**Kick-off: six-axis welding robot on a floor track**

Steel-structure shops weld stiffeners into channels and frames by hand, bent over the floor. They want a six-axis welding robot arm that rides along a floor track beside the work and finds the seam itself. We plan 300 stations a year. It is a mid-priced product: cost matters, but not ahead of weld quality.

**Targets**
- Tool load: 6 kg, with its centre of mass 150 mm in front of the tool flange and up to 50 mm off its axis.
- Reach from the waist axis to the wrist centre: at least 1.3 m. The waist turns at least 150° each way, so that both sides of the track can be used.
- Carriage travel: at least 1.35 m, at 0.7 m/s or more. The floor strip is 2.6 m long, carriage overhang included.
- Repeatability: 0.1 mm.
- The torch must reach seams 300 mm down inside a section, with everything else on the flange staying outside. Work lies on low battens, with seams from about 50 mm above the floor.
- If the torch hits something, it must yield and stop the machine.
- After a night without power, it starts with no homing run.
- Mass: at most 700 kg, so that a small forklift can place it.

**Interfaces**
- Supply: 220 V three-phase, 4.5 kW at most. The control cabinet stands apart.
- Tool flange: ISO 9409-1-40-4-M6.
- The customer's welding cable carries 350 A, argon and 1.2 mm wire, and ends in an M16 x 1.5 nut.
- Indoor workshop with spatter, dust and boots.

**Our side**
We build robot arms. No milling machine here takes a piece as long as the track, and this volume won't pay for hardened dies.

## Design

**What the brief loads**

The worst static case is the arm stretched out level. My mass estimates are 10 kg for the lower arm, 20 for the elbow with its drives, 8 for the forearm, 2 for the wrist and 6 for the tool. About the shoulder (J2) that gives 9.81 × (10×0.3 + 20×0.7 + 8×1.1 + 2×1.27 + 6×1.52) = 367 Nm. This number decides most of the arm.

The torch sets the height. To reach 300 mm past the seam sensor, its nozzle ends 775 mm beyond the flange. Pointing straight down, it puts the wrist centre 105 + 775 = 880 mm above the seam, or 930 mm above the floor. I therefore put the shoulder at 920 mm, almost level with the wrist, where the arm reaches furthest. Track, carriage and pedestal bring the arm's mounting face to 480 mm.

**A bed longer than the mill**

A plate bed 2.28 m long, 540 wide and 60 thick could carry the rails directly, but weighs 580 kg and can't be milled here. Two tubes of 100 × 120 × 6 weigh 43 kg each. With half of about 350 kg moving mass, and J2's peak of 1,029 Nm taken across rails 460 mm apart, one tube sees about 4 kN. That bends it by 0.04 mm midway between feet 820 mm apart, and by 0.06 mm at the ends of travel, 205 mm beyond the last foot.

The accuracy comes from four loose rail seats, each 1,120 mm long. They are milled separately, lined up on a jig, bedded in 2 mm of epoxy and screwed down. Size 30 profile rails and a module 2 rack lie against a rib on them.

A 2 kW motor with a 10:1 gearbox and a 25-tooth pinion gives 785 mm/s and 2.9 kN. Moving 350 kg at 2 m/s² takes 0.7 kN, so this motor is generous and a smaller one is an open saving. At each end, two polyurethane buffers take the run: ½ × 350 × 0.785² = 108 J, plus 5.8 kN of peak thrust over 40 mm, 232 J. That is 170 J for each buffer, which its maker must confirm.

**Carrying the arm without a spring**

A balancing spring would relieve J2, but adds a mechanism to the outside of an arm that works among spatter. A 121:1 cycloidal reducer rated at 412 Nm holds the 367 Nm alone. That only works with a light arm. The lower arm cast in iron with the same walls would weigh about 27 kg, add 50 Nm and bring the total to 417 Nm. So the castings beyond the shoulder are aluminium A356. Base and turret don't load J2, and are ductile iron.

The links are 600 mm, then 655 mm with a 115 mm offset. With the shoulder 175 mm out, the reach is 175 + 600 + 665 = 1,440 mm.

| Axis | Needed | Rated |
|---|---|---|
| J1 | about 55 kg m² to swing | 490 Nm: 138°/s in 0.27 s |
| J2 | 367 Nm | 412 Nm |
| J3 | 9.81 × (20×0.1 + 8×0.5 + 2×0.67 + 6×0.92) = 126 Nm | 167 Nm |
| J4 | 6 × 9.81 × 0.255 = 15 Nm, plus 1 for the wrist | 39 Nm |
| J5 | 15 Nm, plus 1 for the wrist | 24 Nm |
| J6 | 6 × 9.81 × 0.05 = 3 Nm | 7 Nm |

The reducer sets the rating on J1 to J4 and J6; on J5 motor and reducer both give 24 Nm. The reducers' own bearings carry the tilting loads, helped at J5 by a ball bearing in the fork's other cheek. Every motor has a brake.

**A waist that cables can pass through**

A J1 motor on the axis is simplest, but blocks the middle, and cables led round the outside would have to follow a swing of 340°. I set the motor off centre and gear it 29:116 to a hollow reducer. A tube of 40 mm bore then takes five cables, and one turn round the base's hollow gives the 700 mm that absorb the twist. The price is gear play: 0.1 mm at 87 mm radius, divided by 32.54, is 0.05 mm at full reach.

A rigid end stop would pass a full-speed run straight into the castings. Here a block on the turret strikes a lever, which swings into one of two polyurethane pads. I estimate 14 kN on the block with the motor off, still to be tested. At peak torque the motor adds at least 1,225 / 0.159 = 7.7 kN, and block and lever must be worked out for that first.

**Where the wrist motors go**

Motors at the elbow would need two concentric shafts through the forearm, each with its own bearings. Two 100 W motors in the fork cost only 9.81 × 0.62 × (0.545 + 0.50) = 6 Nm at J3. Belts take them to the J5 axis: one drives J5's reducer, the other turns J6 through mitre gears in grease. J5's movement therefore also turns J6, and the controller must subtract it.

**A long torch that survives a knock**

The live copper tube, 14 × 2, is soft after brazing: about 60 MPa × 199 mm³ = 12 Nm. With J5 at 90°, J4's peak of 98 Nm pushes 111 N at the tip, 66 Nm at the neck's root. A steel tube of 20 × 2 round the copper yields at 235 × 464 mm³ = 109 Nm. A silicone-glass sleeve insulates one from the other. A bought collision sensor behind the torch tilts by 7° and opens the stop circuit; it alone protects the neck from the track, J1 to J3 and J6, and from J4 with J5 below about 40°, since these push harder. At full waist speed its tilt isn't enough: the tip gives way by (775 − 70) × sin 7° = 86 mm, but even at J1's peak of 1,225 Nm the arm needs 1,440 × 2.41 rad/s × 0.11 s / 2 = 190 mm to stop. Pushed straight back, the sensor gives far less: its nose meets the case after 6 mm, and the boot that folds up between them leaves about 4. So wherever the torch can strike something, the controller holds its tip to 30 mm/s, whichever axes move it. The contact opens within 1 mm. I allow 0.05 s more until the drives brake, and 5 m/s² from then on: the tip runs on by 30 × 0.05 + 30² / (2 × 5,000) = 1.6 mm, which makes 2.6 of the 4 mm. This costs cycle time: 300 mm down into a section take 10 s.

**How the pieces are made**

At 300 a year, sand-casting patterns pay and dies don't. Castings get 1.2 to 1.5° of draft on their main walls and generally 3 mm of stock on machined faces. Shafts, tool flange and most torch pieces are turned; the torch's neck is bent from tube. The J1 gears are hobbed, case-hardened and ground. Track covers and conduit bracket are laser-cut and bent. Bed and pedestal are welded, and the pedestal is faced afterwards. Motors, reducers, rails, rack, belts, seals, connectors and seam sensor are bought.

**Cables, assembly and service**

A drag chain of 100 mm radius runs inside the bed. The arm harness leaves the turret in a conduit, runs through the lower arm, and parts at the elbow. The wrist leads continue through J4's hollow shaft to plugs that come out with the fork.

Bed, carriage and pedestal go together first. Waist, elbow and fork are built on benches and bolted on in that order; torch and sensor come last. Gauge pins through reamed holes set every zero. Battery cells keep the encoder counts overnight. The connector plate draws out of the base with its cables for a cell change. With the carriage at one end, the covers at the other lift off.

**Check against the brief**

- Tool load 6 kg: met on these mass estimates; J2 is the tightest, 367 of 412 Nm. The welding cable isn't in that sum, and must be added once its weight is known.
- Reach 1.3 m: met, 1,440 mm.
- Waist 150° each way: met, 170°.
- Travel 1.35 m: met, 1,520 mm between the controller's limits.
- Speed 0.7 m/s: met, 0.785 m/s.
- Floor strip 2.6 m: met, 2,335 mm with the carriage overhanging one end by 55 mm.
- Torch depth 300 mm: met, 370 mm beyond the seam sensor.
- Finding the seam: not shown; the sensor's range must cover those 370 mm.
- ISO tool flange and M16 x 1.5 inlet: met, four M6 and a 6 mm pin on a 40 mm circle, and a male M16 x 1.5.
- Welding current 350 A: to be tested; the copper neck, 75 mm² in section, is cooled only by the gas. Its heating must be worked out first, also at the diffuser's gas holes, where about 43 mm² are left.
- Mass 700 kg: met on an estimate of 620 kg.
- Repeatability 0.1 mm: to be tested; J1's gear play alone can use half of it, and the play of reducers, track gearbox and rack has yet to be added up.
- Supply 4.5 kW: met on this sum, and to be tested. The motors add up to 6.35 kW, so they must not all work at full power together: the controller holds their drivers' total draw to 4.1 kW, which may slow fast moves. The 24 V side takes 6 A, 0.14 kW, and 0.26 kW is left for the cabinet itself.
- Yielding in a collision: missed at full waist speed, which the controller allows only where the torch can strike nothing; at 30 mm/s met on the sum above, 2.6 of 4 mm, and to be tested. The miss stays open: the buyer must be asked whether slow zones will do; if not, the sensor needs more travel.
- Start without homing: to be tested; it depends on the cells.
- Cost: not costed; prices at 300 a year are needed before release.
- Spatter, dust and boots: not shown. The rack's teeth lie open beside the track cover and need a shield, and the covers' free edges must be calculated for a boot.

Weak spots still open: no limit switches are fitted on the track, so its limits rest on the encoder, with the buffers behind it; a dog is ready for switches, and we must ask the buyer who fits them. The cases of the two wrist reducers match no single catalogue and must be agreed with a supplier. The seam sensor's cables run outside the arm, exposed to spatter, and need a heat-resistant sleeve.

design.py (build123d, millimetres) builds the pieces and their assembly, and ends with product, the parts list, where each made piece names the folder of its shop programs. Its other words: bodies: what moves as one, the first standing still; joins: how the copies of a body hold; joints: a tree, each at 0 in the pose drawn; stops: copies that meet at the end of a range; couples: gears, screws, belts and cables; cables: drawn only; order: each copy with the way it comes from, and how far; show: about six seconds of the product at work; stands: false if it is held, hung or bolted down; mounted: what a wall, door or bench holds; yearly: how many are made in a year; spec: the ratings, loads, sizes and flows of such a product; drives: what moves each axis; tools: tool points with their payload. Part 1 of 6:

FILE: design.py
"""Six-axis welding arm on a floor track, with a long torch and a laser seam sensor."""

import math
from bisect import bisect
from dataclasses import dataclass, replace
from functools import cache
from itertools import accumulate

from build123d import *


# ---------------------------------------------------------------- axes and pose
BASE_Z = 480  # floor to the arm's mounting face
J2_OUT, J2_UP = 175, 440
ARM_LENGTH = 600
J4_UP = 115
FOREARM_LENGTH = 655
FLANGE_OUT = 105
POSE = {"J1": 15, "J2": 48.7, "J3": -0.7, "J4": -36, "J5": 71, "J6": -25}  # from home: arm upright, forearm level
LIMITS = {"J1": (-170, 170), "J2": (-70, 165), "J3": (-170, 85), "J4": (-170, 170), "J5": (-118, 118), "J6": (-360, 360)}

BASE = Pos(0, 0, BASE_Z) * Rot(0, 0, -90)
TURRET = BASE * Rot(0, 0, POSE["J1"])
ARM = TURRET * Pos(J2_OUT, 0, J2_UP) * Rot(0, POSE["J2"], 0)
ELBOW = ARM * Pos(0, 0, ARM_LENGTH) * Rot(0, POSE["J3"], 0)
NECK = ELBOW * Pos(0, 0, J4_UP) * Rot(POSE["J4"], 0, 0)
FORK = NECK * Pos(FOREARM_LENGTH, 0, 0)
WRIST = FORK * Rot(0, POSE["J5"], 0)
TOOL = WRIST * Pos(FLANGE_OUT, 0, 0) * Rot(0, 90, 0) * Rot(0, 0, POSE["J6"])

# Sketch planes. A place on one is (u, v), and w is the height above it; w on SIDE runs toward the lower arm's side.
TOP, SIDE, FRONT = Plane.XY, Plane.XZ, Plane.YZ
CENTRE = [(0, 0)]

# ---------------------------------------------------------------- shop standards
STOCK = 3  # on machined faces of castings
DRAFT = 1.5
LEAD = 0.5  # lead-in chamfers
EDGE_BREAK = 0.4  # on cut edges that a hand meets; it is milled or tumbled, and not drawn
RAMP, RAMP_ANGLE = 2, 30  # the lead-in for an O-ring of 3 cord
PLAY = 0.04  # off a pilot or a shaft
TIGHT = 0.02  # off the seat of a bearing or a dowel
GROUND = 0.005  # on a ground shaft, under a bearing: k5
RUN = 0.1  # between the parts of a bought unit
PITCH = {3: 0.5, 4: 0.7, 5: 0.8, 6: 1, 8: 1.25, 10: 1.5, 12: 1.75, 16: 2, 20: 2.5}
TAP_DRILL = {3: 2.5, 4: 3.3, 5: 4.2, 6: 5, 8: 6.8, 10: 8.5, 12: 10.2, 16: 14, 20: 17.5}
CLEARANCE = {3: 3.4, 4: 4.5, 5: 5.5, 6: 6.6, 8: 9, 10: 11, 12: 13.5, 16: 18, 20: 22}
COUNTERBORE = {3: 6.5, 4: 8, 5: 10, 6: 11, 8: 15, 10: 18, 12: 20, 16: 32}
HEAD = {3: (5.5, 2.5), 4: (7, 3), 5: (8.5, 4), 6: (10, 5), 8: (13, 6), 10: (16, 8), 12: (18, 10), 16: (24, 14), 20: (30, 17)}  # ISO 4762: across, key
NUT = {6: (10, 5.2), 16: (24, 14.8), 20: (30, 18)}  # ISO 4032: across flats, high
KEYWAY = {8: (3, 5.4), 14: (5, 9.3), 19: (6, 12.3), 22: (6, 13.8), 25: (8, 15.8)}  # DIN 6885: wide, from the axis
ZERO_D, SMALL_ZERO_D = 6, 4  # with an axis at home, a gauge pin enters a reamed hole in each of its two links
OVERRUN = 2  # degrees from a limit of J1, J2 or J3 to its buffer
DRILL_POINT = 140


def polar(radius, angle, centre=(0, 0)):
    return centre[0] + radius * math.cos(math.radians(angle)), centre[1] + radius * math.sin(math.radians(angle))


def circle_of(count, d, first=0):
    return [polar(d / 2, first + 360 * k / count) for k in range(count)]


def spaced(pitch, length):
    return [pitch * (k + 0.5) - length / 2 for k in range(length // pitch)]


def corners(du, dv, centre=(0, 0)):
    return [(centre[0] + a * du, centre[1] + b * dv) for a, b in ((1, 1), (-1, 1), (-1, -1), (1, -1))]


# An outline is a list of pegs (u, v, radius), anticlockwise, with a band drawn taut round them; a negative radius is a hollow.
def disc(d, centre=(0, 0)):
    return [(*centre, d / 2)]


def oblong(u0, u1, v0, v1, r):
    return [(u1 - r, v1 - r, r), (u0 + r, v1 - r, r), (u0 + r, v0 + r, r), (u1 - r, v0 + r, r)]


def square(size, r):
    return oblong(-size / 2, size / 2, -size / 2, size / 2, r)


def slot(du, dv, width, centre=(0, 0)):
    return [(centre[0] + way * du / 2, centre[1] + way * dv / 2, width / 2) for way in (1, -1)]


def sector(centre, inner, outer, first, last, inset=0, r=5):
    """A lug between two radii, whose flat ends lie inset from the rays at first and last."""
    ends = ((first, inner + r, 1), (first, outer - r, 1), (last, outer - r, -1), (last, inner + r, -1))
    return [(*polar(way * (inset + r), ray + 90, polar(radius, ray, centre)), r) for ray, radius, way in ends]


def grown(pegs, by):
    return [(u, v, r + by) for u, v, r in pegs]


def stepped(start, *steps, lead=LEAD, bore=False):
    """The (diameter, w) line through steps of (diameter, end), with a lead-in at both ends."""
    line = [point for (d, end), begin in zip(steps, [start, *(end for _, end in steps)]) for point in ((d, begin), (d, end))]
    (d0, w0), (d1, w1), off = line[0], line[-1], 2 * lead * (1 if bore else -1)
    return [(d0 + off, w0), (d0, w0 + lead), *line[1:-1], (d1, w1 - lead), (d1 + off, w1)] if lead else line


@dataclass(frozen=True)
class Holes:
    """Like holes from w = mouth to w = end; thread is the tapped length."""

    at: Plane
    points: list
    d: float
    mouth: float
    end: float
    thread: float = 0
    kind: str = "drilled"  # or "flat", "reamed"

    @property
    def way(self):
        return math.copysign(1, self.mouth - self.end)

    def places(self, w):
        return [self.at.location * Pos(u, v, w) * Rot(90 - 90 * self.way, 0, 0) for u, v in self.points]

    def threads(self):
        ends = [[tuple(place.position) for place in self.places(w)] for w in (self.mouth, self.mouth - self.way * self.thread)]
        return [{"male": False, "d": self.d, "pitch": PITCH[self.d], "from": a, "to": b} for a, b in zip(*ends)]


@dataclass(frozen=True)
class Bolts:
    """Like cap screws whose heads bear at w = head, and whose tapped holes begin at w = face."""

    at: Plane
    points: list
    d: int
    length: int
    head: float
    face: float

    @property
    def way(self):
        return math.copysign(1, self.head - self.face)

    def on(self, place):
        return replace(self, at=Plane(place * self.at.location))

    def tapped(self, through=0):
        thread = through + 2 * PITCH[self.d] if through else math.ceil(self.length - abs(self.head - self.face) + 2 * PITCH[self.d])
        return Holes(self.at, self.points, self.d, self.face, self.face - self.way * (thread + 2 * PITCH[self.d]), thread)

    def cleared(self, above=0):
        return Holes(self.at, self.points, CLEARANCE[self.d], self.head + self.way * above, self.face - self.way * 0.5)

    def sunk(self, depth):
        return Holes(self.at, self.points, COUNTERBORE[self.d], self.head + self.way * depth, self.head, kind="flat")

    def places(self, frame):
        return [frame * place for place in self.cleared().places(self.head)]


@dataclass(frozen=True)
class Cut:
    """A milled face, pocket or bore from w = top down to w = floor. core: the hole that is already there; fit: it locates something, and has a lead-in; ramp: the depth of a flatter lead-in for an O-ring."""

    at: Plane
    pegs: list
    top: float
    floor: float
    core: float = 0
    fit: bool = False
    ramp: float = 0

    @property
    def lead(self):
        """Deep and wide."""
        return (self.ramp, self.ramp * math.tan(math.radians(RAMP_ANGLE))) if self.ramp else (LEAD, LEAD)


@dataclass(frozen=True)
class Dowels:
    """Like pins across the face at w = face. They are tight on the side that way points away from."""

    at: Plane
    points: list
    d: int
    length: int
    face: float
    way: int = 1

    def on(self, place):
        return replace(self, at=Plane(place * self.at.location))

    def tight(self):
        return Holes(self.at, self.points, self.d - TIGHT, self.face, self.face - self.way * (self.length / 2 + 1.5), kind="reamed")

    def free(self):
        return Holes(self.at, self.points, self.d + TIGHT, self.face, self.face + self.way * (self.length / 2 + 1.5), kind="reamed")

    def places(self, frame=Pos()):
        return [frame * self.at.location * Pos(u, v, self.face - self.length / 2) for u, v in self.points]


@dataclass(frozen=True)
class Stop:
    """A joint's two buffer pads, which lie on w = seat against the ends of one cast block. A lug on the next link strikes them on the rays at first and last."""

    centre: tuple
    radius: float
    wide: float
    long: float
    first: float
    last: float
    seat: float
    top: float

    @property
    def way(self):
        return math.copysign(1, self.top - self.seat)

    @property
    def span(self):
        return self.radius - self.wide / 2, self.radius + self.wide / 2

    @property
    def block(self):
        return sector(self.centre, *self.span, self.first, self.last, self.long - STOCK)

    @property
    def pads(self):
        """A pad's origin is the middle of its struck face, on the seat; y runs to the block."""
        return [SIDE.location * Pos(*polar(self.radius, ray, self.centre), self.seat) * Rot(0, 0, ray + turn) * Rot(0, 90 - 90 * self.way, 0) for ray, turn in ((self.first, 0), (self.last, 180))]

    def round_pads(self, aside, before, behind, r):
        """An outline on SIDE round each pad."""
        pegs = oblong(-self.wide / 2 - aside, self.wide / 2 + aside, -before, self.long + behind, r)
        return [[(*tuple(SIDE.to_local_coords((pad * Pos(u, v)).position))[:2], r) for u, v, r in pegs[:: int(self.way)]] for pad in self.pads]

    @property
    def cuts(self):
        return [Cut(SIDE, pegs, self.top, self.seat) for pegs in self.round_pads(12, 8, 0, 6.5)]


@dataclass(frozen=True)
class Motor:
    """AC servo motor with brake and absolute encoder; z = 0 is its flange, and the shaft points to -z."""

    watts: int
    torque: float
    flange: float
    thick: float
    body: float
    length: float
    pilot: float
    circle: float
    screw: int
    shaft: int
    reach: float
    grams: int

    @property
    def holes(self):
        return circle_of(4, self.circle, 45)

    @property
    def pilot_high(self):
        return 6 if self.flange > 100 else 3


@dataclass(frozen=True)
class FaceSeal:
    """An O-ring that lies in a step at a bore's mouth, and is squeezed by a quarter."""

    bore: float
    cord: float

    @property
    def deep(self):
        return round(0.75 * self.cord, 2)

    @property
    def step(self):
        return self.bore + 2.3 * self.cord


@dataclass(frozen=True)
class Reducer:
    """z = 0 is the face that its flange bears on, and the output looks to +z."""

    flange: float
    thick: float
    spigot: float
    sunk: float
    race: float
    output: float
    face: float
    bore: float
    ratio: int
    rated: float
    peak: float
    grams: int


def motor_seat(at, centre, face, way, motor, seal, core):
    """The O-ring's step and the pilot's bore, which go in from face along way."""
    step = face + way * seal.deep
    return [Cut(at, disc(seal.step, centre), face, step, core=core), Cut(at, disc(motor.pilot, centre), step, face + way * (motor.pilot_high + 1), core=core, fit=True)]


# ---------------------------------------------------------------- motors and reducers, to catalogue sizes
TRACK_MOTOR = Motor(2000, 7.7, 130, 14, 150, 225, 110, 145, 8, 22, 55, 9800)
MAIN_MOTOR = Motor(1500, 7.2, 130, 14, 120, 175, 110, 145, 8, 22, 55, 8200)
ELBOW_MOTOR = Motor(750, 2.4, 80, 8, 105, 135, 70, 90, 5, 19, 35, 3100)
ROLL_MOTOR = Motor(400, 1.27, 60, 7, 100, 128, 50, 70, 5, 14, 27, 1700)
WRIST_MOTOR = Motor(100, 0.32, 40, 6, 72, 100, 30, 46, 4, 8, 27, 620)
J1_REDUCER = Reducer(222, 24, 182, 7, 160, 150, 81, 66, 32.54, 490, 1225, 14600)
J2_REDUCER = Reducer(190, 24, 160, 22, 140, 130, 42, 36, 121, 412, 1029, 9300)
J3_REDUCER = Reducer(145, 20, 124, 18, 108, 100, 35, 32, 105, 167, 412, 4700)
J4_REDUCER = Reducer(110, 10, 86, 30, 74, 68, 23, 40, 50, 39, 98, 1440)
J5_REDUCER = Reducer(80, 9, 64, 7, 56, 50, 17.5, 14, 100, 24, 54, 570)  # the cases of the wrist's two units are no one catalogue's
J6_REDUCER = Reducer(66, 6, 48, 6, 52, 47, 17, 14, 50, 7, 23, 520)
PILOT_DEPTH = 4
CORD = 3  # the O-rings on the main reducers
MAIN_SEAL, ELBOW_SEAL, DECK_SEAL = FaceSeal(111, 2), FaceSeal(71, 1.5), FaceSeal(72, 2)  # they keep the grease in, under the motors and the J1 carrier
CONDUIT_D, CLAMP_W, CLAMP_HIGH = 32, 16, 30
CLAMP_BOLT = Bolts(TOP, [(0, 27)], 6, 12, 3, 0)
MAIN_PAD_W, MAIN_PAD_LENGTH, MAIN_PAD_H = 28, 44, 28
MAIN_PAD_BOLT = Bolts(TOP, [(0, MAIN_PAD_LENGTH - 12)], 8, 30, 18, 0)
DRAW_SCREW = 6  # through an input gear into the motor's shaft
LEAD_PLUG_D, LEAD_PLUG_LENGTH = 11, 45  # plug and socket on a small motor's lead

# ---------------------------------------------------------------- track
TRACK_MID, TRACK_LENGTH, TRACK_HALF, TRACK_TOP = -420, 2280, 270, 260
TRACK = Pos(TRACK_MID, 0, 0)
SIDES = [TRACK, TRACK * Rot(0, 0, 180)]
COVER_T, COVER_TOP, COVER_LOW = 3, 86, 62
END_T = 15
BEAM_W, BEAM_H, BEAM_WALL, BEAM_R, BEAM_LOW = 100, 120, 6, 10, 60
BEAM_LENGTH = TRACK_LENGTH - 2 * END_T
BEAM_FACE = TRACK_HALF - COVER_T
BEAM_AT = Pos(0, BEAM_W / 2 - BEAM_FACE, BEAM_LOW + BEAM_H / 2)
CROSS_W, CROSS_H, CROSS_WALL, CROSS_R, CROSS_X = 100, 60, 5, 8, (-820, -110, 1060)  # the drag chain's loop runs between the last two
CROSS_LENGTH = 2 * (BEAM_FACE - BEAM_W)
CROSS_Z = BEAM_LOW + BEAM_R + CROSS_H / 2
TRAY_W, TRAY_H, TRAY_T, TRAY_LENGTH = 160, 50, 2, 2000  # it hangs under the cross members
TRAY = TRACK * Pos((BEAM_LENGTH - TRAY_LENGTH) / 2, 0, CROSS_Z - CROSS_H / 2 - TRAY_H)
FOOT_X, FOOT_Y, FOOT_T, STUD_X, GUSSET_X, GUSSET_T = (-820, 0, 820), -318, 20, 46, 76, 8
FEET = [side * Pos(x, FOOT_Y, 0) for side in SIDES for x in FOOT_X]
FLOOR_PLATE, ANCHOR_X, ANCHOR_D = oblong(-165, 165, -42, 42, 6), 128, 22
LEDGE = oblong(-90, 90, -40, 110, 6)
GUSSET = [(-2, 2, 2), (-2, 56, 2), (-10, 56, 2), (-82, 7, 2), (-82, 2, 2)]
JACK_D, JACK_LENGTH, STUD_D, STUD_LENGTH = 20, 70, 16, 100
FLOOR_HOLES = [Holes(TOP, [(-STUD_X, 0), (STUD_X, 0)], STUD_D, FOOT_T, -8, FOOT_T + 4), Holes(TOP, [(-ANCHOR_X, 0), (ANCHOR_X, 0)], ANCHOR_D, FOOT_T, -1)]
LEDGE_HOLES = [Holes(TOP, CENTRE, JACK_D, FOOT_T, -10, FOOT_T + 5), Holes(TOP, FLOOR_HOLES[0].points, CLEARANCE[STUD_D], FOOT_T, -1)]
COVER_SEAM, COVER_GAP = -200, 1  # with the carriage run to one end, the cover at the other lifts off
COVER_SPANS = [(COVER_SEAM + COVER_GAP / 2, TRACK_LENGTH / 2), (-TRACK_LENGTH / 2, COVER_SEAM - COVER_GAP / 2)]
COVER_BOLTS = Bolts(SIDE, [(x, 125) for x in (-1060, -650, COVER_SEAM - 40, COVER_SEAM + 40, 0, 420, 1060)], 5, 10, TRACK_HALF, BEAM_FACE)
CAM_X, CAM_Z, CAM_LENGTH, CAM_H, CAM_OUT, CAM_T = 635, 100, 180, 28, 24, 3
CAM_BOLTS = Bolts(SIDE, [(CAM_X + x, CAM_Z + 3) for x in (-75, 75)], 5, 12, TRACK_HALF + CAM_T, BEAM_FACE)

# Size 30 profile rails and a module 2 rack
# The bed is longer than the mill: the seats are finished as loose bars, lined up on one jig, bedded in epoxy and screwed down
SEAT_LENGTH, SEAT_W, SEAT_T, SEAT_Y, SHOULDER, GROUT_T = 1120, 90, 13, -220, 4, 2
SEAT_TOP = BEAM_LOW + BEAM_H + GROUT_T + SEAT_T
RAIL_Y, RAIL_W, RAIL_H, RAIL_PITCH = -230, 28, 26, 80
BLOCK_LENGTH, BLOCK_W, BLOCK_TOP = 97, 60, SEAT_TOP + 45
RACK_MODULE, RACK_TEETH, RACK_SIZE, RACK_FROM, RACK_TO, RACK_PITCH = 2, 25, 24, -1015, 735, 140
PINION_X, PINION_Y, PINION_R = -278, -150, RACK_MODULE * RACK_TEETH / 2
RACK_BACK = PINION_Y - PINION_R + RACK_MODULE - RACK_SIZE
RAIL_BOLTS = Bolts(TOP, [(x, RAIL_Y) for x in spaced(RAIL_PITCH, 2 * SEAT_LENGTH)], 8, 25, SEAT_TOP + 14, SEAT_TOP)
RACK_BOLTS = Bolts(TOP, [(x, RACK_BACK + 8) for x in spaced(RACK_PITCH, 2 * SEAT_LENGTH) if RACK_FROM < x < RACK_TO - RACK_PITCH / 2], 6, 25, SEAT_TOP + 17, SEAT_TOP)
SEAT_RIB = (RAIL_Y + RAIL_W / 2 - SEAT_Y, RACK_BACK - SEAT_Y)  # the rail is pushed against one side, and the rack against the other
SEAT_BOLTS = Bolts(TOP, [(x, y) for x in spaced(224, SEAT_LENGTH) for y in (-31, sum(SEAT_RIB) / 2)], 6, 16, -7, -SEAT_T - GROUT_T)
SEAT_PLACES = [Pos(way * SEAT_LENGTH / 2, SEAT_Y, SEAT_TOP) for way in (-1, 1)]
SEAT_HOLES = [
    *(replace(bolts, points=[(x, bolts.points[0][1] - SEAT_Y) for x in spaced(pitch, SEAT_LENGTH)], head=1, face=0).tapped(SEAT_T) for bolts, pitch in ((RAIL_BOLTS, RAIL_PITCH), (RACK_BOLTS, RACK_PITCH))),
    *(replace(SEAT_BOLTS, points=SEAT_BOLTS.points[k::2]).sunk(k * SHOULDER - SEAT_BOLTS.head) for k in (0, 1)), SEAT_BOLTS.cleared(),
]
BEAM_HOLES = [bolts.on(BEAM_AT.inverse()).tapped(BEAM_WALL) for bolts in (COVER_BOLTS, CAM_BOLTS, *(SEAT_BOLTS.on(place) for place in SEAT_PLACES))]
LUG_T, LUG_LENGTH, LUG_BARREL, LUG_WASHER = 1.5, 20, 6, (6.4, 11, 0.7)  # earth lugs lie on bare, machined faces, under DIN 6798 washers
LUG_BOLT = Bolts(TOP, CENTRE, 6, 10, LUG_T + LUG_WASHER[2], 0)
BED_LUG = TRACK * Pos(RACK_PITCH / 2 - SEAT_LENGTH, RACK_BACK + 8, SEAT_TOP) * Rot(0, 0, 90)
BUFFER_D, BUFFER_LENGTH, BUFFER_STUD, BUFFER_Y, BUFFER_Z = 63, 63, 12, 100, 212
END_PLATE = oblong(-BEAM_FACE, BEAM_FACE, BEAM_LOW, TRACK_TOP - COVER_T, 5)
END_HOLES = [Holes(TOP, [(-BUFFER_Y, BUFFER_Z), (BUFFER_Y, BUFFER_Z)], BUFFER_STUD, END_T, -8, END_T + 4)]
END_WINDOW = slot(90, 0, 44, (0, 155))  # for a sling

# ---------------------------------------------------------------- carriage and pedestal
CARRIAGE_LOW, CARRIAGE_T = 264, 25  # faced on both sides
CARRIAGE_TOP = CARRIAGE_LOW + CARRIAGE_T
CARRIAGE = oblong(-560, 215, -280, 280, 8)
SHOE_X, SHOE_HALF, SHOE_T, SHOE_RISER = (-390, 110), 40, 14, (50, 90)
SHOES = [Pos(x, 0, 0) * Rot(0, 0, turn) * Pos(0, RAIL_Y, BLOCK_TOP) for turn in (0, 180) for x in SHOE_X]
SHOE_H = CARRIAGE_LOW - BLOCK_TOP
BLOCK_BOLTS = Bolts(TOP, corners(20, 20), 8, 16, 7, 0)
SHOE_BOLTS = Bolts(TOP, [(x, sum(SHOE_RISER) / 2) for x in (-22, 22)], 10, 35, SHOE_H + 14, SHOE_H)
PIN_D, PIN_LENGTH = 10, 20  # the dowels from the near rail up to the base; the far shoes follow their own rail
SHOE_DOWEL = Dowels(TOP, [(0, sum(SHOE_RISER) / 2)], PIN_D, PIN_LENGTH, SHOE_H)
SHOE_HOLES = [BLOCK_BOLTS.sunk(SHOE_T - BLOCK_BOLTS.head), BLOCK_BOLTS.cleared(), SHOE_BOLTS.tapped(SHOE_H + SHOULDER), SHOE_DOWEL.tight()]
STRIKER_SIZE, STRIKER_H, STRIKER_OUT = 60, 85, 7
STRIKER_X = (SHOE_X[0] - STRIKER_OUT, SHOE_X[1] + STRIKER_OUT)
STRIKERS = [Pos(x, way * BUFFER_Y, CARRIAGE_LOW) for way in (-1, 1) for x in STRIKER_X]
STRIKER_BOLTS = Bolts(TOP, [(0, -17), (0, 17)], 12, 35, 12, 0)
BUFFER_FACE = BEAM_LENGTH / 2 - BUFFER_LENGTH
TRAVEL = tuple(TRACK_MID + way * (BUFFER_FACE - STRIKER_SIZE / 2) - x for way, x in zip((-1, 1), STRIKER_X))  # buffer to buffer; the controller's limits lie 15 inside
# A drag chain of R100 bends the thickest cable to 8 diameters
CHAIN_R, CHAIN_INSIDE, CHAIN_BAND, CHAIN_LINK, CHAIN_GRIP, CHAIN_FOOT = 100, 76, 20, 20, 30, 3
CHAIN_LENGTH = 1250  # with the left buffers pressed in by their whole 40, it needs 1,129
CHAIN_WAYS = [(12.5, 0), (12.5, 14.5), (12, 29), (11, -14.5), (7, -29)]  # the cables in it: across, y
TRAY_FLOOR = TRAY.position.Z + TRAY_T
CHAIN_UP = (CARRIAGE_LOW - TRAY_FLOOR) / 2 - CHAIN_R
CHAIN_ENDS = [Pos(TRACK_MID + CROSS_X[1] + CROSS_W / 2 + CHAIN_GRIP, 0, TRAY_FLOOR), Pos(-170, 0, CARRIAGE_LOW) * Rot(180, 0, 0)]
CHAIN_BOLTS = Bolts(TOP, [(-CHAIN_GRIP / 2, y) for y in (-62, 62)], 6, 12, CHAIN_FOOT, 0)
CLINCH_SHANK, CLINCH_D, CLINCH_H = 8.7, 11, 4
DRIVE_T, GEARBOX_D, GEARBOX_H, GEARBOX_NOSE, GEARBOX_SHAFT, GEARBOX_RATIO = 20, 120, 56, 60, 25, 10
DRIVE = Pos(PINION_X, PINION_Y, CARRIAGE_TOP + DRIVE_T)
DRIVE_PLATE = oblong(-108, 94, -106, 62, 8)
PINION_LOW = SEAT_TOP + 2 - CARRIAGE_TOP - DRIVE_T
DRIVE_WASHER = (10.5, 20, 2)  # ISO 7089
DRIVE_BOLTS = Bolts(TOP, corners(82, 62, (-7, -22)), 10, 35, DRIVE_WASHER[2], -DRIVE_T)
DRIVE_PINS = Dowels(TOP, [(-22, -87), (52, -87)], PIN_D, PIN_LENGTH, -DRIVE_T)
MESH_BOLTS = Bolts(SIDE, [(x, 6 - DRIVE_T) for x, _ in DRIVE_PINS.points], 6, 25, 117, 106)  # they bear on the pins, and draw the pinion into the rack
DRIVE_CUTS = [Cut(TOP, disc(GEARBOX_NOSE), 0, -DRIVE_T - 1, fit=True), *(Cut(TOP, slot(0, 4, 11, point), 0, -DRIVE_T - 1) for point in DRIVE_BOLTS.points + DRIVE_PINS.points)]  # the slots set the backlash
GEARBOX_BOLTS = Bolts(TOP, circle_of(4, 90, 45), 8, 35, -DRIVE_T, 0)
TRACK_MOTOR_BOLTS = Bolts(TOP, TRACK_MOTOR.holes, 8, 30, GEARBOX_H + TRACK_MOTOR.thick, GEARBOX_H)
PINION_BOLT = Bolts(TOP, CENTRE, 8, 20, PINION_LOW, PINION_LOW + 4)
CUP_D, CUP_LOW, CUP_TOP, CUP_FLOOR, CUP_FLAT = 67, PINION_LOW - 11, PINION_LOW + 53, 2, 21  # the pinion's guard
CUP = stepped(CUP_LOW, (CUP_D, CUP_TOP))
CUP_BORE = stepped(CUP_LOW + CUP_FLOOR, (GEARBOX_NOSE + 0.1, CUP_TOP), lead=0)
CUP_MOUTH = Cut(SIDE, oblong(-44, 44, CUP_LOW - 22, PINION_LOW + 29, 9), CUP_D / 2, CUP_FLAT)  # open toward the rack
CUP_GRUBS = [Holes(at, [(0, CUP_TOP - 8)], 3, way * CUP_D / 2, way * (GEARBOX_NOSE / 2 - 3), 5) for at, way in ((SIDE, -1), (FRONT, 1))]
# At the track's zero a gauge pin of 10 drops through the carriage into a block on the far seat. The motor's encoder keeps that count on a cell of its own
TRACK_ZERO, ZERO_BLOCK_LENGTH, ZERO_BLOCK_W, ZERO_BLOCK_H = (-RACK_PITCH, RACK_BACK + 30), 170, 40, 25
ZERO_BOLTS = replace(RACK_BOLTS, points=[(TRACK_ZERO[0] + way * RACK_PITCH / 2, RACK_BACK + 8) for way in (-1, 1)])
ZERO_BLOCK_HOLES = [ZERO_BOLTS.sunk(ZERO_BLOCK_H + SEAT_TOP - ZERO_BOLTS.head), ZERO_BOLTS.cleared(), Holes(TOP, [TRACK_ZERO], PIN_D, SEAT_TOP + ZERO_BLOCK_H, SEAT_TOP - 1, kind="reamed")]
CELL_BOX, CELL_BOX_L, CELL_BOX_W, CELL_BOX_H = Pos(-215, 60, CARRIAGE_TOP) * Rot(0, 0, -90), 68, 26, 24
CELL_BOX_BOLTS = Bolts(TOP, [(way * (CELL_BOX_L / 2 + 6), 0) for way in (-1, 1)], 4, 10, 3, 0)
# The dog and the pointer are for the user's own switches; none is fitted, and the encoder sets the limits
DOG_T, DOG_W, DOG_ROOT, DOG_DROP = 8, 26, -195, 45
LONG_DOG, SHORT_DOG = (78, -415), (32, -345)  # x, and y of the tip
DOG_BOLTS = Bolts(TOP, [(0, -212), (0, -255)], 6, 16, DOG_T, 0)
DOGS = [Pos(x, 0, CARRIAGE_TOP) for x, _ in (LONG_DOG, SHORT_DOG)]
BASE_SQUARE, LOBE_R, WAIST = 150, 36, 160
LOBED = [(*polar(math.hypot(u, v), math.degrees(math.atan2(v, u)) + turn), r) for turn in (0, 90, 180, 270) for u, v, r in ((WAIST + 60, 78, -60), (BASE_SQUARE, BASE_SQUARE, LOBE_R), (78, WAIST + 60, -60))]
SOLE_SIZE, SOLE_T, CAP_T, POST_SIZE, POST_WALL, POST_R, RIB_T, RIB_OUT, RIB_X = 360, 13, 20, 250, 8, 16, 10, 32, 88
POST_LOW = CARRIAGE_TOP + SOLE_T
SOLE_STOCK, CAP_STOCK, CAP_ISLAND = 2, 1, 70  # sole and cap are faced after welding, the cap round the screws that hold it
CAP_LOW = CAP_STOCK - CAP_T
POST_H = BASE_Z + CAP_LOW - POST_LOW
POST_VENT = 60
SOLE_BOLTS = Bolts(TOP, corners(BASE_SQUARE, BASE_SQUARE), 16, 35, POST_LOW, CARRIAGE_TOP)
BASE_BOLTS = Bolts(TOP, corners(BASE_SQUARE, BASE_SQUARE), 16, 45, 26, 0)
SOLE_DOWELS = Dowels(TOP, [(-155, 0), (155, 0)], PIN_D, PIN_LENGTH, CARRIAGE_TOP)
SOLE_HOLES = replace(SOLE_DOWELS.free(), end=POST_LOW + 1)
BASE_DOWELS = Dowels(TOP, corners(122, 122)[::2], PIN_D, PIN_LENGTH, 0)
CAP_CUTS = [Cut(Plane(Rot(0, 0, turn)), oblong(-250, 250, CAP_ISLAND, 198, 26), CAP_STOCK, 0) for turn in (0, 90, 180, 270)]
CAP_HOLDS = Holes(TOP, corners(50, 50), 8, CAP_STOCK, CAP_LOW - 1)
SOLE_HOLDS = replace(CAP_HOLDS, mouth=POST_LOW, end=CARRIAGE_TOP - SOLE_STOCK - 1)
CABLE_HOLE, CABLE_HOLE_D = (-330, 36), 90
CARRIAGE_WINDOWS = [disc(116, (PINION_X, PINION_Y)), disc(CABLE_HOLE_D, CABLE_HOLE)]
CARRIAGE_HOLES = [
    *(holes for shoe in SHOES for holes in (SHOE_BOLTS.on(shoe).sunk(CARRIAGE_T - 14), SHOE_BOLTS.on(shoe).cleared())),
    *(bolts.tapped(CARRIAGE_T) for bolts in (SOLE_BOLTS, DRIVE_BOLTS.on(DRIVE))),
    *(DOG_BOLTS.on(dog).tapped() for dog in DOGS),
    *(holes for striker in STRIKERS for holes in (STRIKER_BOLTS.on(striker).sunk(CARRIAGE_T - STRIKER_BOLTS.head), STRIKER_BOLTS.on(striker).cleared())),
    *(SHOE_DOWEL.on(shoe).free() for shoe in SHOES[:2]), SOLE_DOWELS.tight(), DRIVE_PINS.on(DRIVE).tight(), CHAIN_BOLTS.on(CHAIN_ENDS[1]).tapped(),
    CELL_BOX_BOLTS.on(CELL_BOX).tapped(), Holes(Plane(SIDES[1]), [TRACK_ZERO], PIN_D, CARRIAGE_TOP, CARRIAGE_LOW - 1, kind="reamed"),
    replace(DOG_BOLTS, points=[(182, -195), (143, -195), (112, -212), (112, -255), (-168, -245)]).on(Pos(0, 0, CARRIAGE_TOP)).tapped(),  # spare holes
]

# ---------------------------------------------------------------- base
BASE_R, BASE_H, BASE_WALL, BASE_PLATE = 142, 226, 14, 28
DECK_LOW, DECK_TOP = 130, 152
DECK_SEAT = DECK_TOP - PILOT_DEPTH
BOX_BACK, BOX_HALF, BOX_H, BOX_WALL = -250, 102, 175, 10
BOX_MOUTH = oblong(-80, 80, 22, 150, 10)
J1_FACE = 229  # the turret's underside
J1_SEAT = Pos(0, 0, J1_FACE) * Rot(180, 0, 0)
J1_TUBE_D, J1_TUBE_BORE, J1_TUBE_TOP = 50, 40, 286
J1_ZERO = [polar(131, 60)]
J1_OUTPUT_BOLTS = Bolts(TOP, circle_of(6, 116), 12, 40, J1_FACE - DECK_LOW, J1_REDUCER.face)
PANEL_T, PANEL = 5, oblong(-96, 96, 4, 168, 8)
PANEL_BOLTS = Bolts(FRONT, corners(88, 73, (0, 86)), 5, 12, BOX_BACK - PANEL_T, BOX_BACK)
EARTH_BOLTS = Bolts(FRONT, [(0, 62), (0, 182)], 6, 10, BASE_R, BASE_R - 0.01)
# J1's stop block strikes a lever, which swings aside into one of two pads: a run at full speed ends in 8 degrees, with 14 kN on the block
PIVOT_AT, PIVOT_D, PIVOT_LENGTH, PIVOT_THREAD, PIVOT_STUD, PIVOT_HEAD, PIVOT_BOSS = (-232, 0), 16, 30, 12, 18, (24, 11), 30  # an ISO 7379 shoulder screw
LEVER_SEAT, LEVER_T, LEVER_HALF, LEVER_PAD_X, LEVER_BACK = BOX_H + 6, 25, 14, -196, 84
LEVER = [(-156, 0, 9), (LEVER_PAD_X + 4, 0, LEVER_HALF), (*PIVOT_AT, LEVER_HALF), (LEVER_PAD_X + 4, 0, LEVER_HALF)]
LEVER_BED_SIDE = [(LEVER_PAD_X + 12, LEVER_BACK - 6, 9), (LEVER_PAD_X - 12, LEVER_BACK - 6, 9), (LEVER_PAD_X - 29, PIVOT_BOSS / 2 + 8, -8)]
LEVER_BED = [*LEVER_BED_SIDE, (*PIVOT_AT, PIVOT_BOSS / 2), *((u, -v, r) for u, v, r in LEVER_BED_SIDE[::-1])]
LEVER_HOLE = Holes(TOP, [PIVOT_AT], PIVOT_D, LEVER_SEAT + LEVER_T, LEVER_SEAT - 1, kind="reamed")
LEVER_PADS = [Pos(LEVER_PAD_X, 0, LEVER_SEAT) * Rot(0, 0, turn) * Pos(0, LEVER_HALF) for turn in (0, 180)]
LEVER_ROOM, PIVOT_FLOOR, PIVOT_LOW = LEVER_HALF + MAIN_PAD_LENGTH, LEVER_SEAT + LEVER_T + 0.5 - PIVOT_LENGTH, BOX_H - 25
PIVOT_HOLES = [Holes(TOP, [PIVOT_AT], PIVOT_D, LEVER_SEAT, PIVOT_FLOOR, kind="flat"), Bolts(TOP, [PIVOT_AT], PIVOT_THREAD, PIVOT_STUD, LEVER_SEAT, PIVOT_FLOOR).tapped(PIVOT_FLOOR - PIVOT_LOW)]
BASE_CUTS = [
    Cut(TOP, oblong(-290, 215, -215, 215, 26), -STOCK, 0),
    Cut(TOP, disc(146), DECK_LOW - STOCK, DECK_LOW, core=42),
    Cut(TOP, disc(178), DECK_TOP + STOCK, DECK_TOP, core=42),
    Cut(TOP, disc(J1_REDUCER.output), DECK_TOP, DECK_SEAT, core=42, fit=True),
    Cut(TOP, disc(DECK_SEAL.step), DECK_SEAT, DECK_SEAT - DECK_SEAL.deep, core=42),
    Cut(TOP, disc(J1_TUBE_D), DECK_SEAT - DECK_SEAL.deep, DECK_LOW - 1, core=42, fit=True),
    Cut(FRONT, oblong(-160, 160, -10, 190, 26), BOX_BACK - 6, BOX_BACK),
    Cut(TOP, oblong(LEVER_PAD_X - 29, LEVER_PAD_X + 29, -LEVER_ROOM, LEVER_ROOM, 10.5), LEVER_SEAT + MAIN_PAD_H + 2, LEVER_SEAT),
    Cut(TOP, disc(PIVOT_BOSS + 10, PIVOT_AT), LEVER_SEAT + STOCK, LEVER_SEAT),
]
DRAINS = Holes(TOP, circle_of(4, 216, 45), 8, DECK_TOP, DECK_LOW - 3)
BASE_LUG = Rot(0, 0, 210) * Pos(62, 0, DECK_LOW) * Rot(180, 0, 0)
# The cables wind once round the base's hollow: 700 of them take J1's twist. Their clamp rides on the connector plate,
# which draws 150 out of that coil to be wired, and to have its cells changed
SPACER_LENGTH, SPACER_FLATS, HARNESS_GRIP = 60, 8, 20
HARNESS_X, HARNESS_BLOCK = BOX_BACK + SPACER_LENGTH + HARNESS_GRIP / 2, oblong(-74, 74, 36, 86, 3)
HARNESS_BOLTS = Bolts(FRONT, [(-60, 78), (0, 50), (60, 78)], 5, 30, HARNESS_X + HARNESS_GRIP / 2, HARNESS_X - HARNESS_GRIP / 2)
BASE_HOLES = [
    LUG_BOLT.on(BASE_LUG).tapped(), BASE_BOLTS.sunk(3), BASE_BOLTS.cleared(), J1_OUTPUT_BOLTS.on(J1_SEAT).cleared(), PANEL_BOLTS.tapped(), EARTH_BOLTS.sunk(6), EARTH_BOLTS.tapped(BASE_WALL + 4),
    BASE_DOWELS.free(), Holes(TOP, J1_ZERO, ZERO_D, BASE_H, BASE_H - 14, kind="reamed"), *PIVOT_HOLES, *(MAIN_PAD_BOLT.on(pad).tapped(LEVER_SEAT - BOX_H + BOX_WALL) for pad in LEVER_PADS),
]
J1_TUBE = [*stepped(DECK_LOW - 3, (54, DECK_LOW), (J1_TUBE_D + 0.05, DECK_SEAT - 2), (J1_TUBE_D - 0.1, J1_TUBE_TOP - 4.5))[:-1], (46.4, J1_TUBE_TOP)]  # its end leads the lip seal on, to DIN 3760
WAIST_WAYS = [(8, -62, (-11, 9)), (6, 43, (0, 14)), (8, -24, (11, -9)), (6, 24, (14, 4)), (18, -43, (0, 0))]  # the cables: across, y in the clamp, place in the J1 tube
# Heavy-duty connectors, of size 10 B for power and 6 B for signals so that they can't be swapped, and the encoders' battery board behind them
SOCKET_Y, SOCKET_Z = 47, 50
SOCKETS = [FRONT.location * Pos(y, SOCKET_Z, BOX_BACK - PANEL_T) * Rot(180, 0, 0) for y in (-SOCKET_Y, SOCKET_Y)]
SOCKET_BOLTS = [Bolts(TOP, corners(pitch / 2, 16), 4, 10, 5.5, 0) for pitch in (83, 70)]
SOCKET_WINDOWS = [oblong(-half, half, -17.5, 17.5, 3) for half in (30, 24)]
BOARD_L, BOARD_W, BOARD_T, BOARD_Z, STANDOFF_H, STANDOFF_D = 140, 56, 1.6, 116, 12, 4.2
BOARD = FRONT.location * Pos(0, BOARD_Z, BOX_BACK - PANEL_T + STANDOFF_H)
CELL_AT, BOARD_PLUG, PEG_D = (6, 6), (0, -20), 2.64
CELL_PEGS = [(way * (CELL_AT[0] + u), CELL_AT[1] + way * v) for way in (1, -1) for u, v in ((2.75, 6), (49.23, -6))]  # of Keystone 2460 holders
BOARD_BOLTS = Bolts(TOP, corners(BOARD_L / 2 - 5, BOARD_W / 2 - 5), 3, 6, BOARD_T, 0)
PANEL_HOLES = [*(bolts.on(socket).tapped(PANEL_T) for bolts, socket in zip(SOCKET_BOLTS, SOCKETS)), replace(HARNESS_BOLTS, face=BOX_BACK).tapped(PANEL_T)]

# ---------------------------------------------------------------- turret, and the J1 gears in it
TURRET_R, TURRET_RIM, TURRET_CROWN, TURRET_PARTING = 148, 250, 282, 30
J1_MODULE, J1_PINION_TEETH, J1_GEAR_TEETH, J1_MOTOR_ANGLE, BACKLASH = 1.5, 29, 116, 150, 0.1
J1_MOTOR_AT = polar(J1_MODULE * (J1_PINION_TEETH + J1_GEAR_TEETH) / 2, J1_MOTOR_ANGLE)
J1_MOTOR_FACE, GEAR_LOW, GEAR_W, GEAR_BORE, GEAR_ROOF = 298, 246, 14, 64, 265
J1_MOTOR = Pos(*J1_MOTOR_AT, J1_MOTOR_FACE)
J1_CASE_BOLTS = Bolts(TOP, circle_of(8, 204, 22.5 - J1_MOTOR_ANGLE), 10, 40, J1_REDUCER.thick, 0)
GEAR_BOLTS = Bolts(TOP, circle_of(6, 78), 5, 16, GEAR_LOW + 8, GEAR_LOW)
MAIN_MOTOR_BOLTS = Bolts(TOP, MAIN_MOTOR.holes, 8, 25, MAIN_MOTOR.thick, 0)
PINION_W, PINION_HUB, PINION_LENGTH, PINION_GRUB = 18, 36, 44, 36
J1_SEAL = (J1_TUBE_D - 0.1, 65, 8)
J2_FACE, J2_MOTOR_FACE, J2_R, J2_FAR, J2_SHROUD = 70, 18, 100, -30, 174
J2_AT = (J2_OUT, J2_UP)
J2_SEAT = SIDE.location * Pos(*J2_AT, J2_FACE)
J2_MOTOR = SIDE.location * Pos(*J2_AT, J2_MOTOR_FACE) * Rot(180, 0, 0)
J2_CASE_BOLTS = Bolts(TOP, circle_of(16, 175, 11.25), 8, 40, J2_REDUCER.thick, 0)
COLUMN = [(-13, 262, 12), (135, 262, 22), (J2_OUT + 10, J2_UP - 20, 80), (J2_OUT - 40, J2_UP, 50), (-13, 372, 12)]
CABLE_BOX = [(-84, 262, 12), (20, 262, 12), (20, 384, 12), (-84, 340, 12)]
MOTOR_PAD = oblong(-170, -10, 215, J1_MOTOR_FACE + 6, 10)
TURRET_WALL, COLUMN_FAR, TURRET_WINDOW = 8, -34, slot(56, 0, 62, (50, 332))
FRONT_POCKET, FRONT_POCKET_W = oblong(180, 270, 290, 335, 8), (-16, 44)
J2_LUG, J2_SEAM = (104, 134), 48  # the rays that bound the lower arm's lug; the step round the barrel
J2_STOP = Stop(J2_AT, 118, MAIN_PAD_W, MAIN_PAD_LENGTH, J2_LUG[1] - LIMITS["J2"][0] + OVERRUN, J2_LUG[0] - LIMITS["J2"][1] - OVERRUN + 360, J2_FACE, J2_FACE + MAIN_PAD_H)
J2_ZERO = polar(J2_STOP.radius - 4, sum(J2_LUG) / 2)
J2_ZERO_AT = (J2_OUT + J2_ZERO[0], J2_UP + J2_ZERO[1])
EYE_D, EYE_SEAT = 12, 31  # three DIN 580 eye bolts lift the arm, and come out afterwards
EYES = [([(J2_OUT, -TURRET_PARTING)], J2_UP + J2_R - 2, 4), ([polar(128, angle) for angle in (-120, 83)], TURRET_RIM, 22)]  # places, seat, depth of the spot face
STOP_X, STOP_W, STOP_LENGTH, STOP_T, STOP_DROP = 159, 25, 80, 10, 40
STOP_BOLTS = Bolts(TOP, [(STOP_X, y) for y in (-27, 27)], 8, 20, J1_FACE - STOP_T, J1_FACE)
STOP_DOWEL = Dowels(TOP, [(STOP_X, 0)], PIN_D, PIN_LENGTH, J1_FACE)  # it takes the blow off the screws
BRACKET_X, BRACKET_W, BRACKET_Y, BRACKET_T, BRACKET_FOOT, BRACKET_LIP = -131, 60, -70, 3, 28, 77
GLAND_Z, GLAND_D, GLAND_OUT, HARNESS_R = 410, 32, 26, 56  # the harness bends from one gland to the other in its jacket
BRACKET_TOP = GLAND_Z + HARNESS_R
BRACKET_BOLTS = Bolts(TOP, [(BRACKET_X + x, BRACKET_Y + 18) for x in (-16, 16)], 6, 12, J1_MOTOR_FACE + BRACKET_T, J1_MOTOR_FACE)
BRACKET_ACCESS = Holes(TOP, BRACKET_BOLTS.points, 12, BRACKET_TOP + BRACKET_T, BRACKET_TOP - BRACKET_T)  # for the driver
GLANDS = [SIDE.location * Pos(BRACKET_X, GLAND_Z, BRACKET_T / 2 - BRACKET_Y), Pos(BRACKET_X, BRACKET_Y + HARNESS_R, BRACKET_TOP + BRACKET_T / 2)]
PAD_NEAR = 72
TURRET_LUG = Pos(-140, -27, J1_MOTOR_FACE) * Rot(0, 0, 180)
JUNCTION, JUNCTION_H, JUNCTION_UP = SIDE.location * Pos(-148, 262, PAD_NEAR), 26, 29
JUNCTION_BOLTS = Bolts(TOP, [(28, 4), (28, 22)], 5, 12, 4, 0)
TURRET_CUTS = [
    Cut(TOP, oblong(-200, 205, -180, 180, 26), J1_FACE - 7, J1_FACE),
    Cut(TOP, disc(J1_REDUCER.spigot), J1_FACE, J1_FACE + 9, core=J1_REDUCER.spigot - 2 * STOCK, fit=True, ramp=RAMP),
    Cut(TOP, disc(84), GEAR_ROOF - STOCK, GEAR_ROOF, core=38),
    Cut(TOP, disc(J1_SEAL[1]), GEAR_ROOF, GEAR_ROOF + J1_SEAL[2], core=38, fit=True),
    Cut(TOP, disc(54), GEAR_ROOF + J1_SEAL[2], J1_TUBE_TOP + 2, core=38),
    Cut(TOP, oblong(-190, -27.5, -13, 145, 10.5), J1_MOTOR_FACE + 7, J1_MOTOR_FACE),
    Cut(TOP, oblong(-190, -99, -90, 20, 10.5), J1_MOTOR_FACE + 7, J1_MOTOR_FACE),
    *motor_seat(TOP, J1_MOTOR_AT, J1_MOTOR_FACE, -1, MAIN_MOTOR, MAIN_SEAL, 100),
    Cut(SIDE, disc(2 * J2_R + 2, J2_AT), J2_FACE + STOCK, J2_FACE, core=150),
    *J2_STOP.cuts,
    Cut(SIDE, disc(J2_REDUCER.spigot, J2_AT), J2_FACE, J2_FACE - J2_REDUCER.sunk - 1, core=100, fit=True, ramp=RAMP),
    Cut(SIDE, disc(J2_SHROUD - 4, J2_AT), J2_MOTOR_FACE - STOCK, J2_MOTOR_FACE, core=100),
    *motor_seat(SIDE, J2_AT, J2_MOTOR_FACE, 1, MAIN_MOTOR, MAIN_SEAL, 100),
]
PLUG_D = 8  # grease inlets and outlets


def plug_hole(centre, angle, w, outside, inside):
    """A radial grease way in a joint's barrel."""
    way = SIDE.from_local_coords((*polar(1, angle), 0))
    return Holes(Plane(SIDE.from_local_coords((*centre, w)), x_dir=(0, 1, 0), z_dir=way), CENTRE, PLUG_D, outside, inside, 12)


TURRET_PLUGS = [Holes(TOP, [(20, 72), (30, -80)], PLUG_D, TURRET_CROWN - 3, GEAR_ROOF - 6, 12), *(plug_hole(J2_AT, angle, 34, J2_R + 2, 48) for angle in (148, -15))]
TURRET_HOLES = [
    J1_CASE_BOLTS.on(J1_SEAT).tapped(), STOP_BOLTS.tapped(), STOP_DOWEL.free(), MAIN_MOTOR_BOLTS.on(J1_MOTOR).tapped(), BRACKET_BOLTS.tapped(),
    J2_CASE_BOLTS.on(J2_SEAT).tapped(), *(MAIN_PAD_BOLT.on(pad).tapped() for pad in J2_STOP.pads), MAIN_MOTOR_BOLTS.on(J2_MOTOR).tapped(), JUNCTION_BOLTS.on(JUNCTION).tapped(),
    LUG_BOLT.on(TURRET_LUG).tapped(), Holes(TOP, J1_ZERO, ZERO_D, J1_FACE, TURRET_RIM + 8, kind="reamed"), Holes(SIDE, [J2_ZERO_AT], ZERO_D, J2_FACE, TURRET_PARTING - 6, kind="reamed"),
]
EYE_SEATS = [Holes(TOP, points, EYE_SEAT, seat + deep, seat, kind="flat") for points, seat, deep in EYES]
EYE_HOLES = [Holes(TOP, points, EYE_D, seat, seat - 29, 25) for points, seat, _ in EYES]

# ---------------------------------------------------------------- lower arm
ALONG_ARM = Plane(origin=(0, 0, 0), x_dir=(0, 0, 1), z_dir=(0, 1, 0))
ARM_PARTING, ARM_WALL, ARM_HOLLOW = -136, 8, (108, 437)
ARM_ROWS = [  # along, back, front, outer, inner, fullness
    (-90, -90, 90, -184, -109, 5), (45, -100, 74, -184, -109, 5), (100, -106, 46, -183, -109, 4.5), (180, -107, 24, -180, -107, 4), (280, -105, 14, -174, -104, 4),
    (370, -101, 17, -169, -102, 4), (445, -90, 33, -165, -101, 4), (520, -80, 58, -161, -100, 4.5), (565, -77, 72, -159, -100, 5), (676, -76, 76, -158, -100, 5),
]
J2_HUB_R, J3_HUB_R = 90, 76
J3_AT = (0, ARM_LENGTH)
J3_FACE, J3_MOTOR_FACE = 68, 18
J2_ARM_FACE, J3_ARM_FACE = J2_FACE + J2_REDUCER.face, J3_FACE + J3_REDUCER.face
J2_POCKET, J2_FLOOR = [(0, 0, 72), (-40, 84, 40)], 132
J3_POCKET, J3_FLOOR = [(*J3_AT, 58), (-30, 462, 36)], 120
ARM_J2_SEAT = SIDE.location * Pos(0, 0, J2_FACE)
ARM_J3_SEAT = SIDE.location * Pos(*J3_AT, J3_FACE)


def clusters(d, first, spread):
    return [polar(d / 2, first + 120 * k + spread * j) for k in range(3) for j in (-1, 0, 1)]


J2_OUTPUT_BOLTS = Bolts(TOP, clusters(105, -50, 22), 10, 35, J2_FLOOR - 2 - J2_FACE, J2_REDUCER.face)
J3_OUTPUT_BOLTS = Bolts(TOP, clusters(80, 190, 24), 8, 30, J3_FLOOR - 2 - J3_FACE, J3_REDUCER.face)
ARM_PADS = [((-50, 168), 184), ((-45, 380), 173)]  # mounting pads for a dress pack: centre, face
PAD_LENGTH, PAD_W, PAD_TAP, PAD_CAST = 44, 22, 6, 187  # cast to one height: the arm lies on them for its first cut

J3_LUG, LUG_TIP = (22, 45), 73  # the rays that bound the elbow's lug; the arm's lug and block are cast to one height
J3_STOP = Stop(J3_AT, 92, 24, 36, J3_LUG[1] - LIMITS["J3"][0] + OVERRUN, J3_LUG[0] - LIMITS["J3"][1] - OVERRUN + 360, J3_ARM_FACE - PILOT_DEPTH, LUG_TIP)  # a pad takes 80 J in 12, at 13 kN
J3_STOP_BOLT = Bolts(TOP, [(0, J3_STOP.long - 10)], 6, 30, 18, 0)
J3_ZERO = polar(J3_STOP.radius + 2, (J3_STOP.first + J3_STOP.last) / 2)
ARM_LUG_AT, ARM_LUG_SEAT = (-38, 72), J2_FLOOR - 3
ARM_LUG = SIDE.location * Pos(*ARM_LUG_AT, ARM_LUG_SEAT) * Rot(0, 0, 90)
ARM_CLAMPS = [SIDE.location * Pos(-42, 37, J2_FLOOR) * Rot(0, 0, -82), SIDE.location * Pos(-29, 498, J3_FLOOR) * Rot(0, 0, -100)]
ARM_TIES = Holes(SIDE, [(-64, 63), (-14, 89), (-48, 470), (-10, 466)], 6, J2_FLOOR + 2, 96)  # for the conduit's ties
ARM_CUTS = [
    Cut(SIDE, disc(164), J2_ARM_FACE - PILOT_DEPTH - STOCK, J2_ARM_FACE - PILOT_DEPTH),
    Cut(SIDE, disc(J2_REDUCER.output), J2_ARM_FACE - PILOT_DEPTH, J2_ARM_FACE, fit=True),
    Cut(SIDE, disc(136, J3_AT), J3_ARM_FACE - PILOT_DEPTH - STOCK, J3_ARM_FACE - PILOT_DEPTH),
    Cut(SIDE, disc(J3_REDUCER.output, J3_AT), J3_ARM_FACE - PILOT_DEPTH, J3_ARM_FACE, fit=True),
    *(Cut(SIDE, slot(PAD_LENGTH, 0, PAD_W + 12, centre), PAD_CAST, face) for centre, face in ARM_PADS),
    *J3_STOP.cuts,
    Cut(SIDE, slot(0, LUG_LENGTH, 22, (ARM_LUG_AT[0], ARM_LUG_AT[1] + LUG_LENGTH / 2)), J2_FLOOR + 2, ARM_LUG_SEAT),
]
ARM_HOLES = [
    *(holes for bolts in (J2_OUTPUT_BOLTS.on(ARM_J2_SEAT), J3_OUTPUT_BOLTS.on(ARM_J3_SEAT)) for holes in (bolts.sunk(3), bolts.cleared())),
    *(CLAMP_BOLT.on(clamp).tapped() for clamp in ARM_CLAMPS),
    *(Holes(SIDE, [(u, v) for u, v, _ in slot(PAD_LENGTH, 0, PAD_W, centre)], PAD_TAP, face, face - 19, 16) for centre, face in ARM_PADS),
    *(J3_STOP_BOLT.on(pad).tapped() for pad in J3_STOP.pads), LUG_BOLT.on(ARM_LUG).tapped(),
    Holes(SIDE, [J2_ZERO, (J3_ZERO[0], ARM_LENGTH + J3_ZERO[1])], ZERO_D, LUG_TIP, LUG_TIP + 12, kind="reamed"),
]

# ---------------------------------------------------------------- elbow
J3_R, J3_NECK_R, WEB_IN, ELBOW_TOP = 78, 58, 46, 182
J3_SEAT = SIDE.location * Pos(0, 0, J3_FACE)
J3_MOTOR = SIDE.location * Pos(0, 0, J3_MOTOR_FACE) * Rot(180, 0, 0) * Rot(0, 0, -90)  # its plugs look down
J3_CASE_BOLTS = Bolts(TOP, circle_of(12, 135, 15), 6, 30, J3_REDUCER.thick, 0)
ELBOW_MOTOR_BOLTS = Bolts(TOP, ELBOW_MOTOR.holes, 5, 16, ELBOW_MOTOR.thick, 0)
J4_AT, J4_BACK, J4_FACE, J4_R, SEAM_R = (0, J4_UP), 68, 236, 58, 65
J3_EAR = [(*J3_ZERO, 10), (0.7 * J3_ZERO[0], 0.7 * J3_ZERO[1], 16)]
J4_ZERO_X = (J4_FACE - 6, J4_FACE + 8)  # a gauge with two pins spans the seam
WEB = [(0, 0, J3_R - 2), (104, 46, 12), (180, ELBOW_TOP - 12, 12), (82, ELBOW_TOP - 12, 12)]
ELBOW_BODY = [(76, 6, 14), (205, 70, 20), (180, ELBOW_TOP - 14, 14), (76, ELBOW_TOP - 14, 14)]
ELBOW_PADS_X, ELBOW_PAD_TOP, SIDE_PAD, SIDE_PAD_FACE = (92, 164), 190, (122, 160), 71
J4_SEAT = FRONT.location * Pos(*J4_AT, J4_FACE)
J4_CASE_BOLTS = Bolts(TOP, circle_of(8, 100, 22.5), 4, 20, J4_REDUCER.thick, 0)
J4_OUTPUT_BOLTS = Bolts(TOP, circle_of(6, 50), 5, 20, J4_REDUCER.face + 10, J4_REDUCER.face)
J4_MOTOR_AT, BELT_FLOOR, BELT_CASE_FRONT, PLATE_T = (101, 80), 98, 108, 3
J4_MOTOR = FRONT.location * Pos(*J4_MOTOR_AT, BELT_FLOOR)
BELT_ROOM = [(*J4_AT, 36), (22, 55, 11), (148, 58, 11), (148, 102, 11)]
BELT_CASE, REAR_T = grown(BELT_ROOM, 9), 4
REAR_FACE = J4_BACK - REAR_T
J4_PLATE = oblong(-53, 53, -31, 31, 9)
J4_PLATE_BOLTS = Bolts(TOP, corners(43, 20), 5, 10, -PLATE_T, 0)
ROLL_MOTOR_BOLTS = Bolts(TOP, ROLL_MOTOR.holes, 5, 10, -PLATE_T, 0)
REAR_BOLTS = Bolts(FRONT, [polar(40.5, 100, J4_AT), polar(40.5, 205, J4_AT), (30, 39.7), (146, 42.4), (163.5, 80), (146, 118.2)], 4, 10, REAR_FACE, J4_BACK)
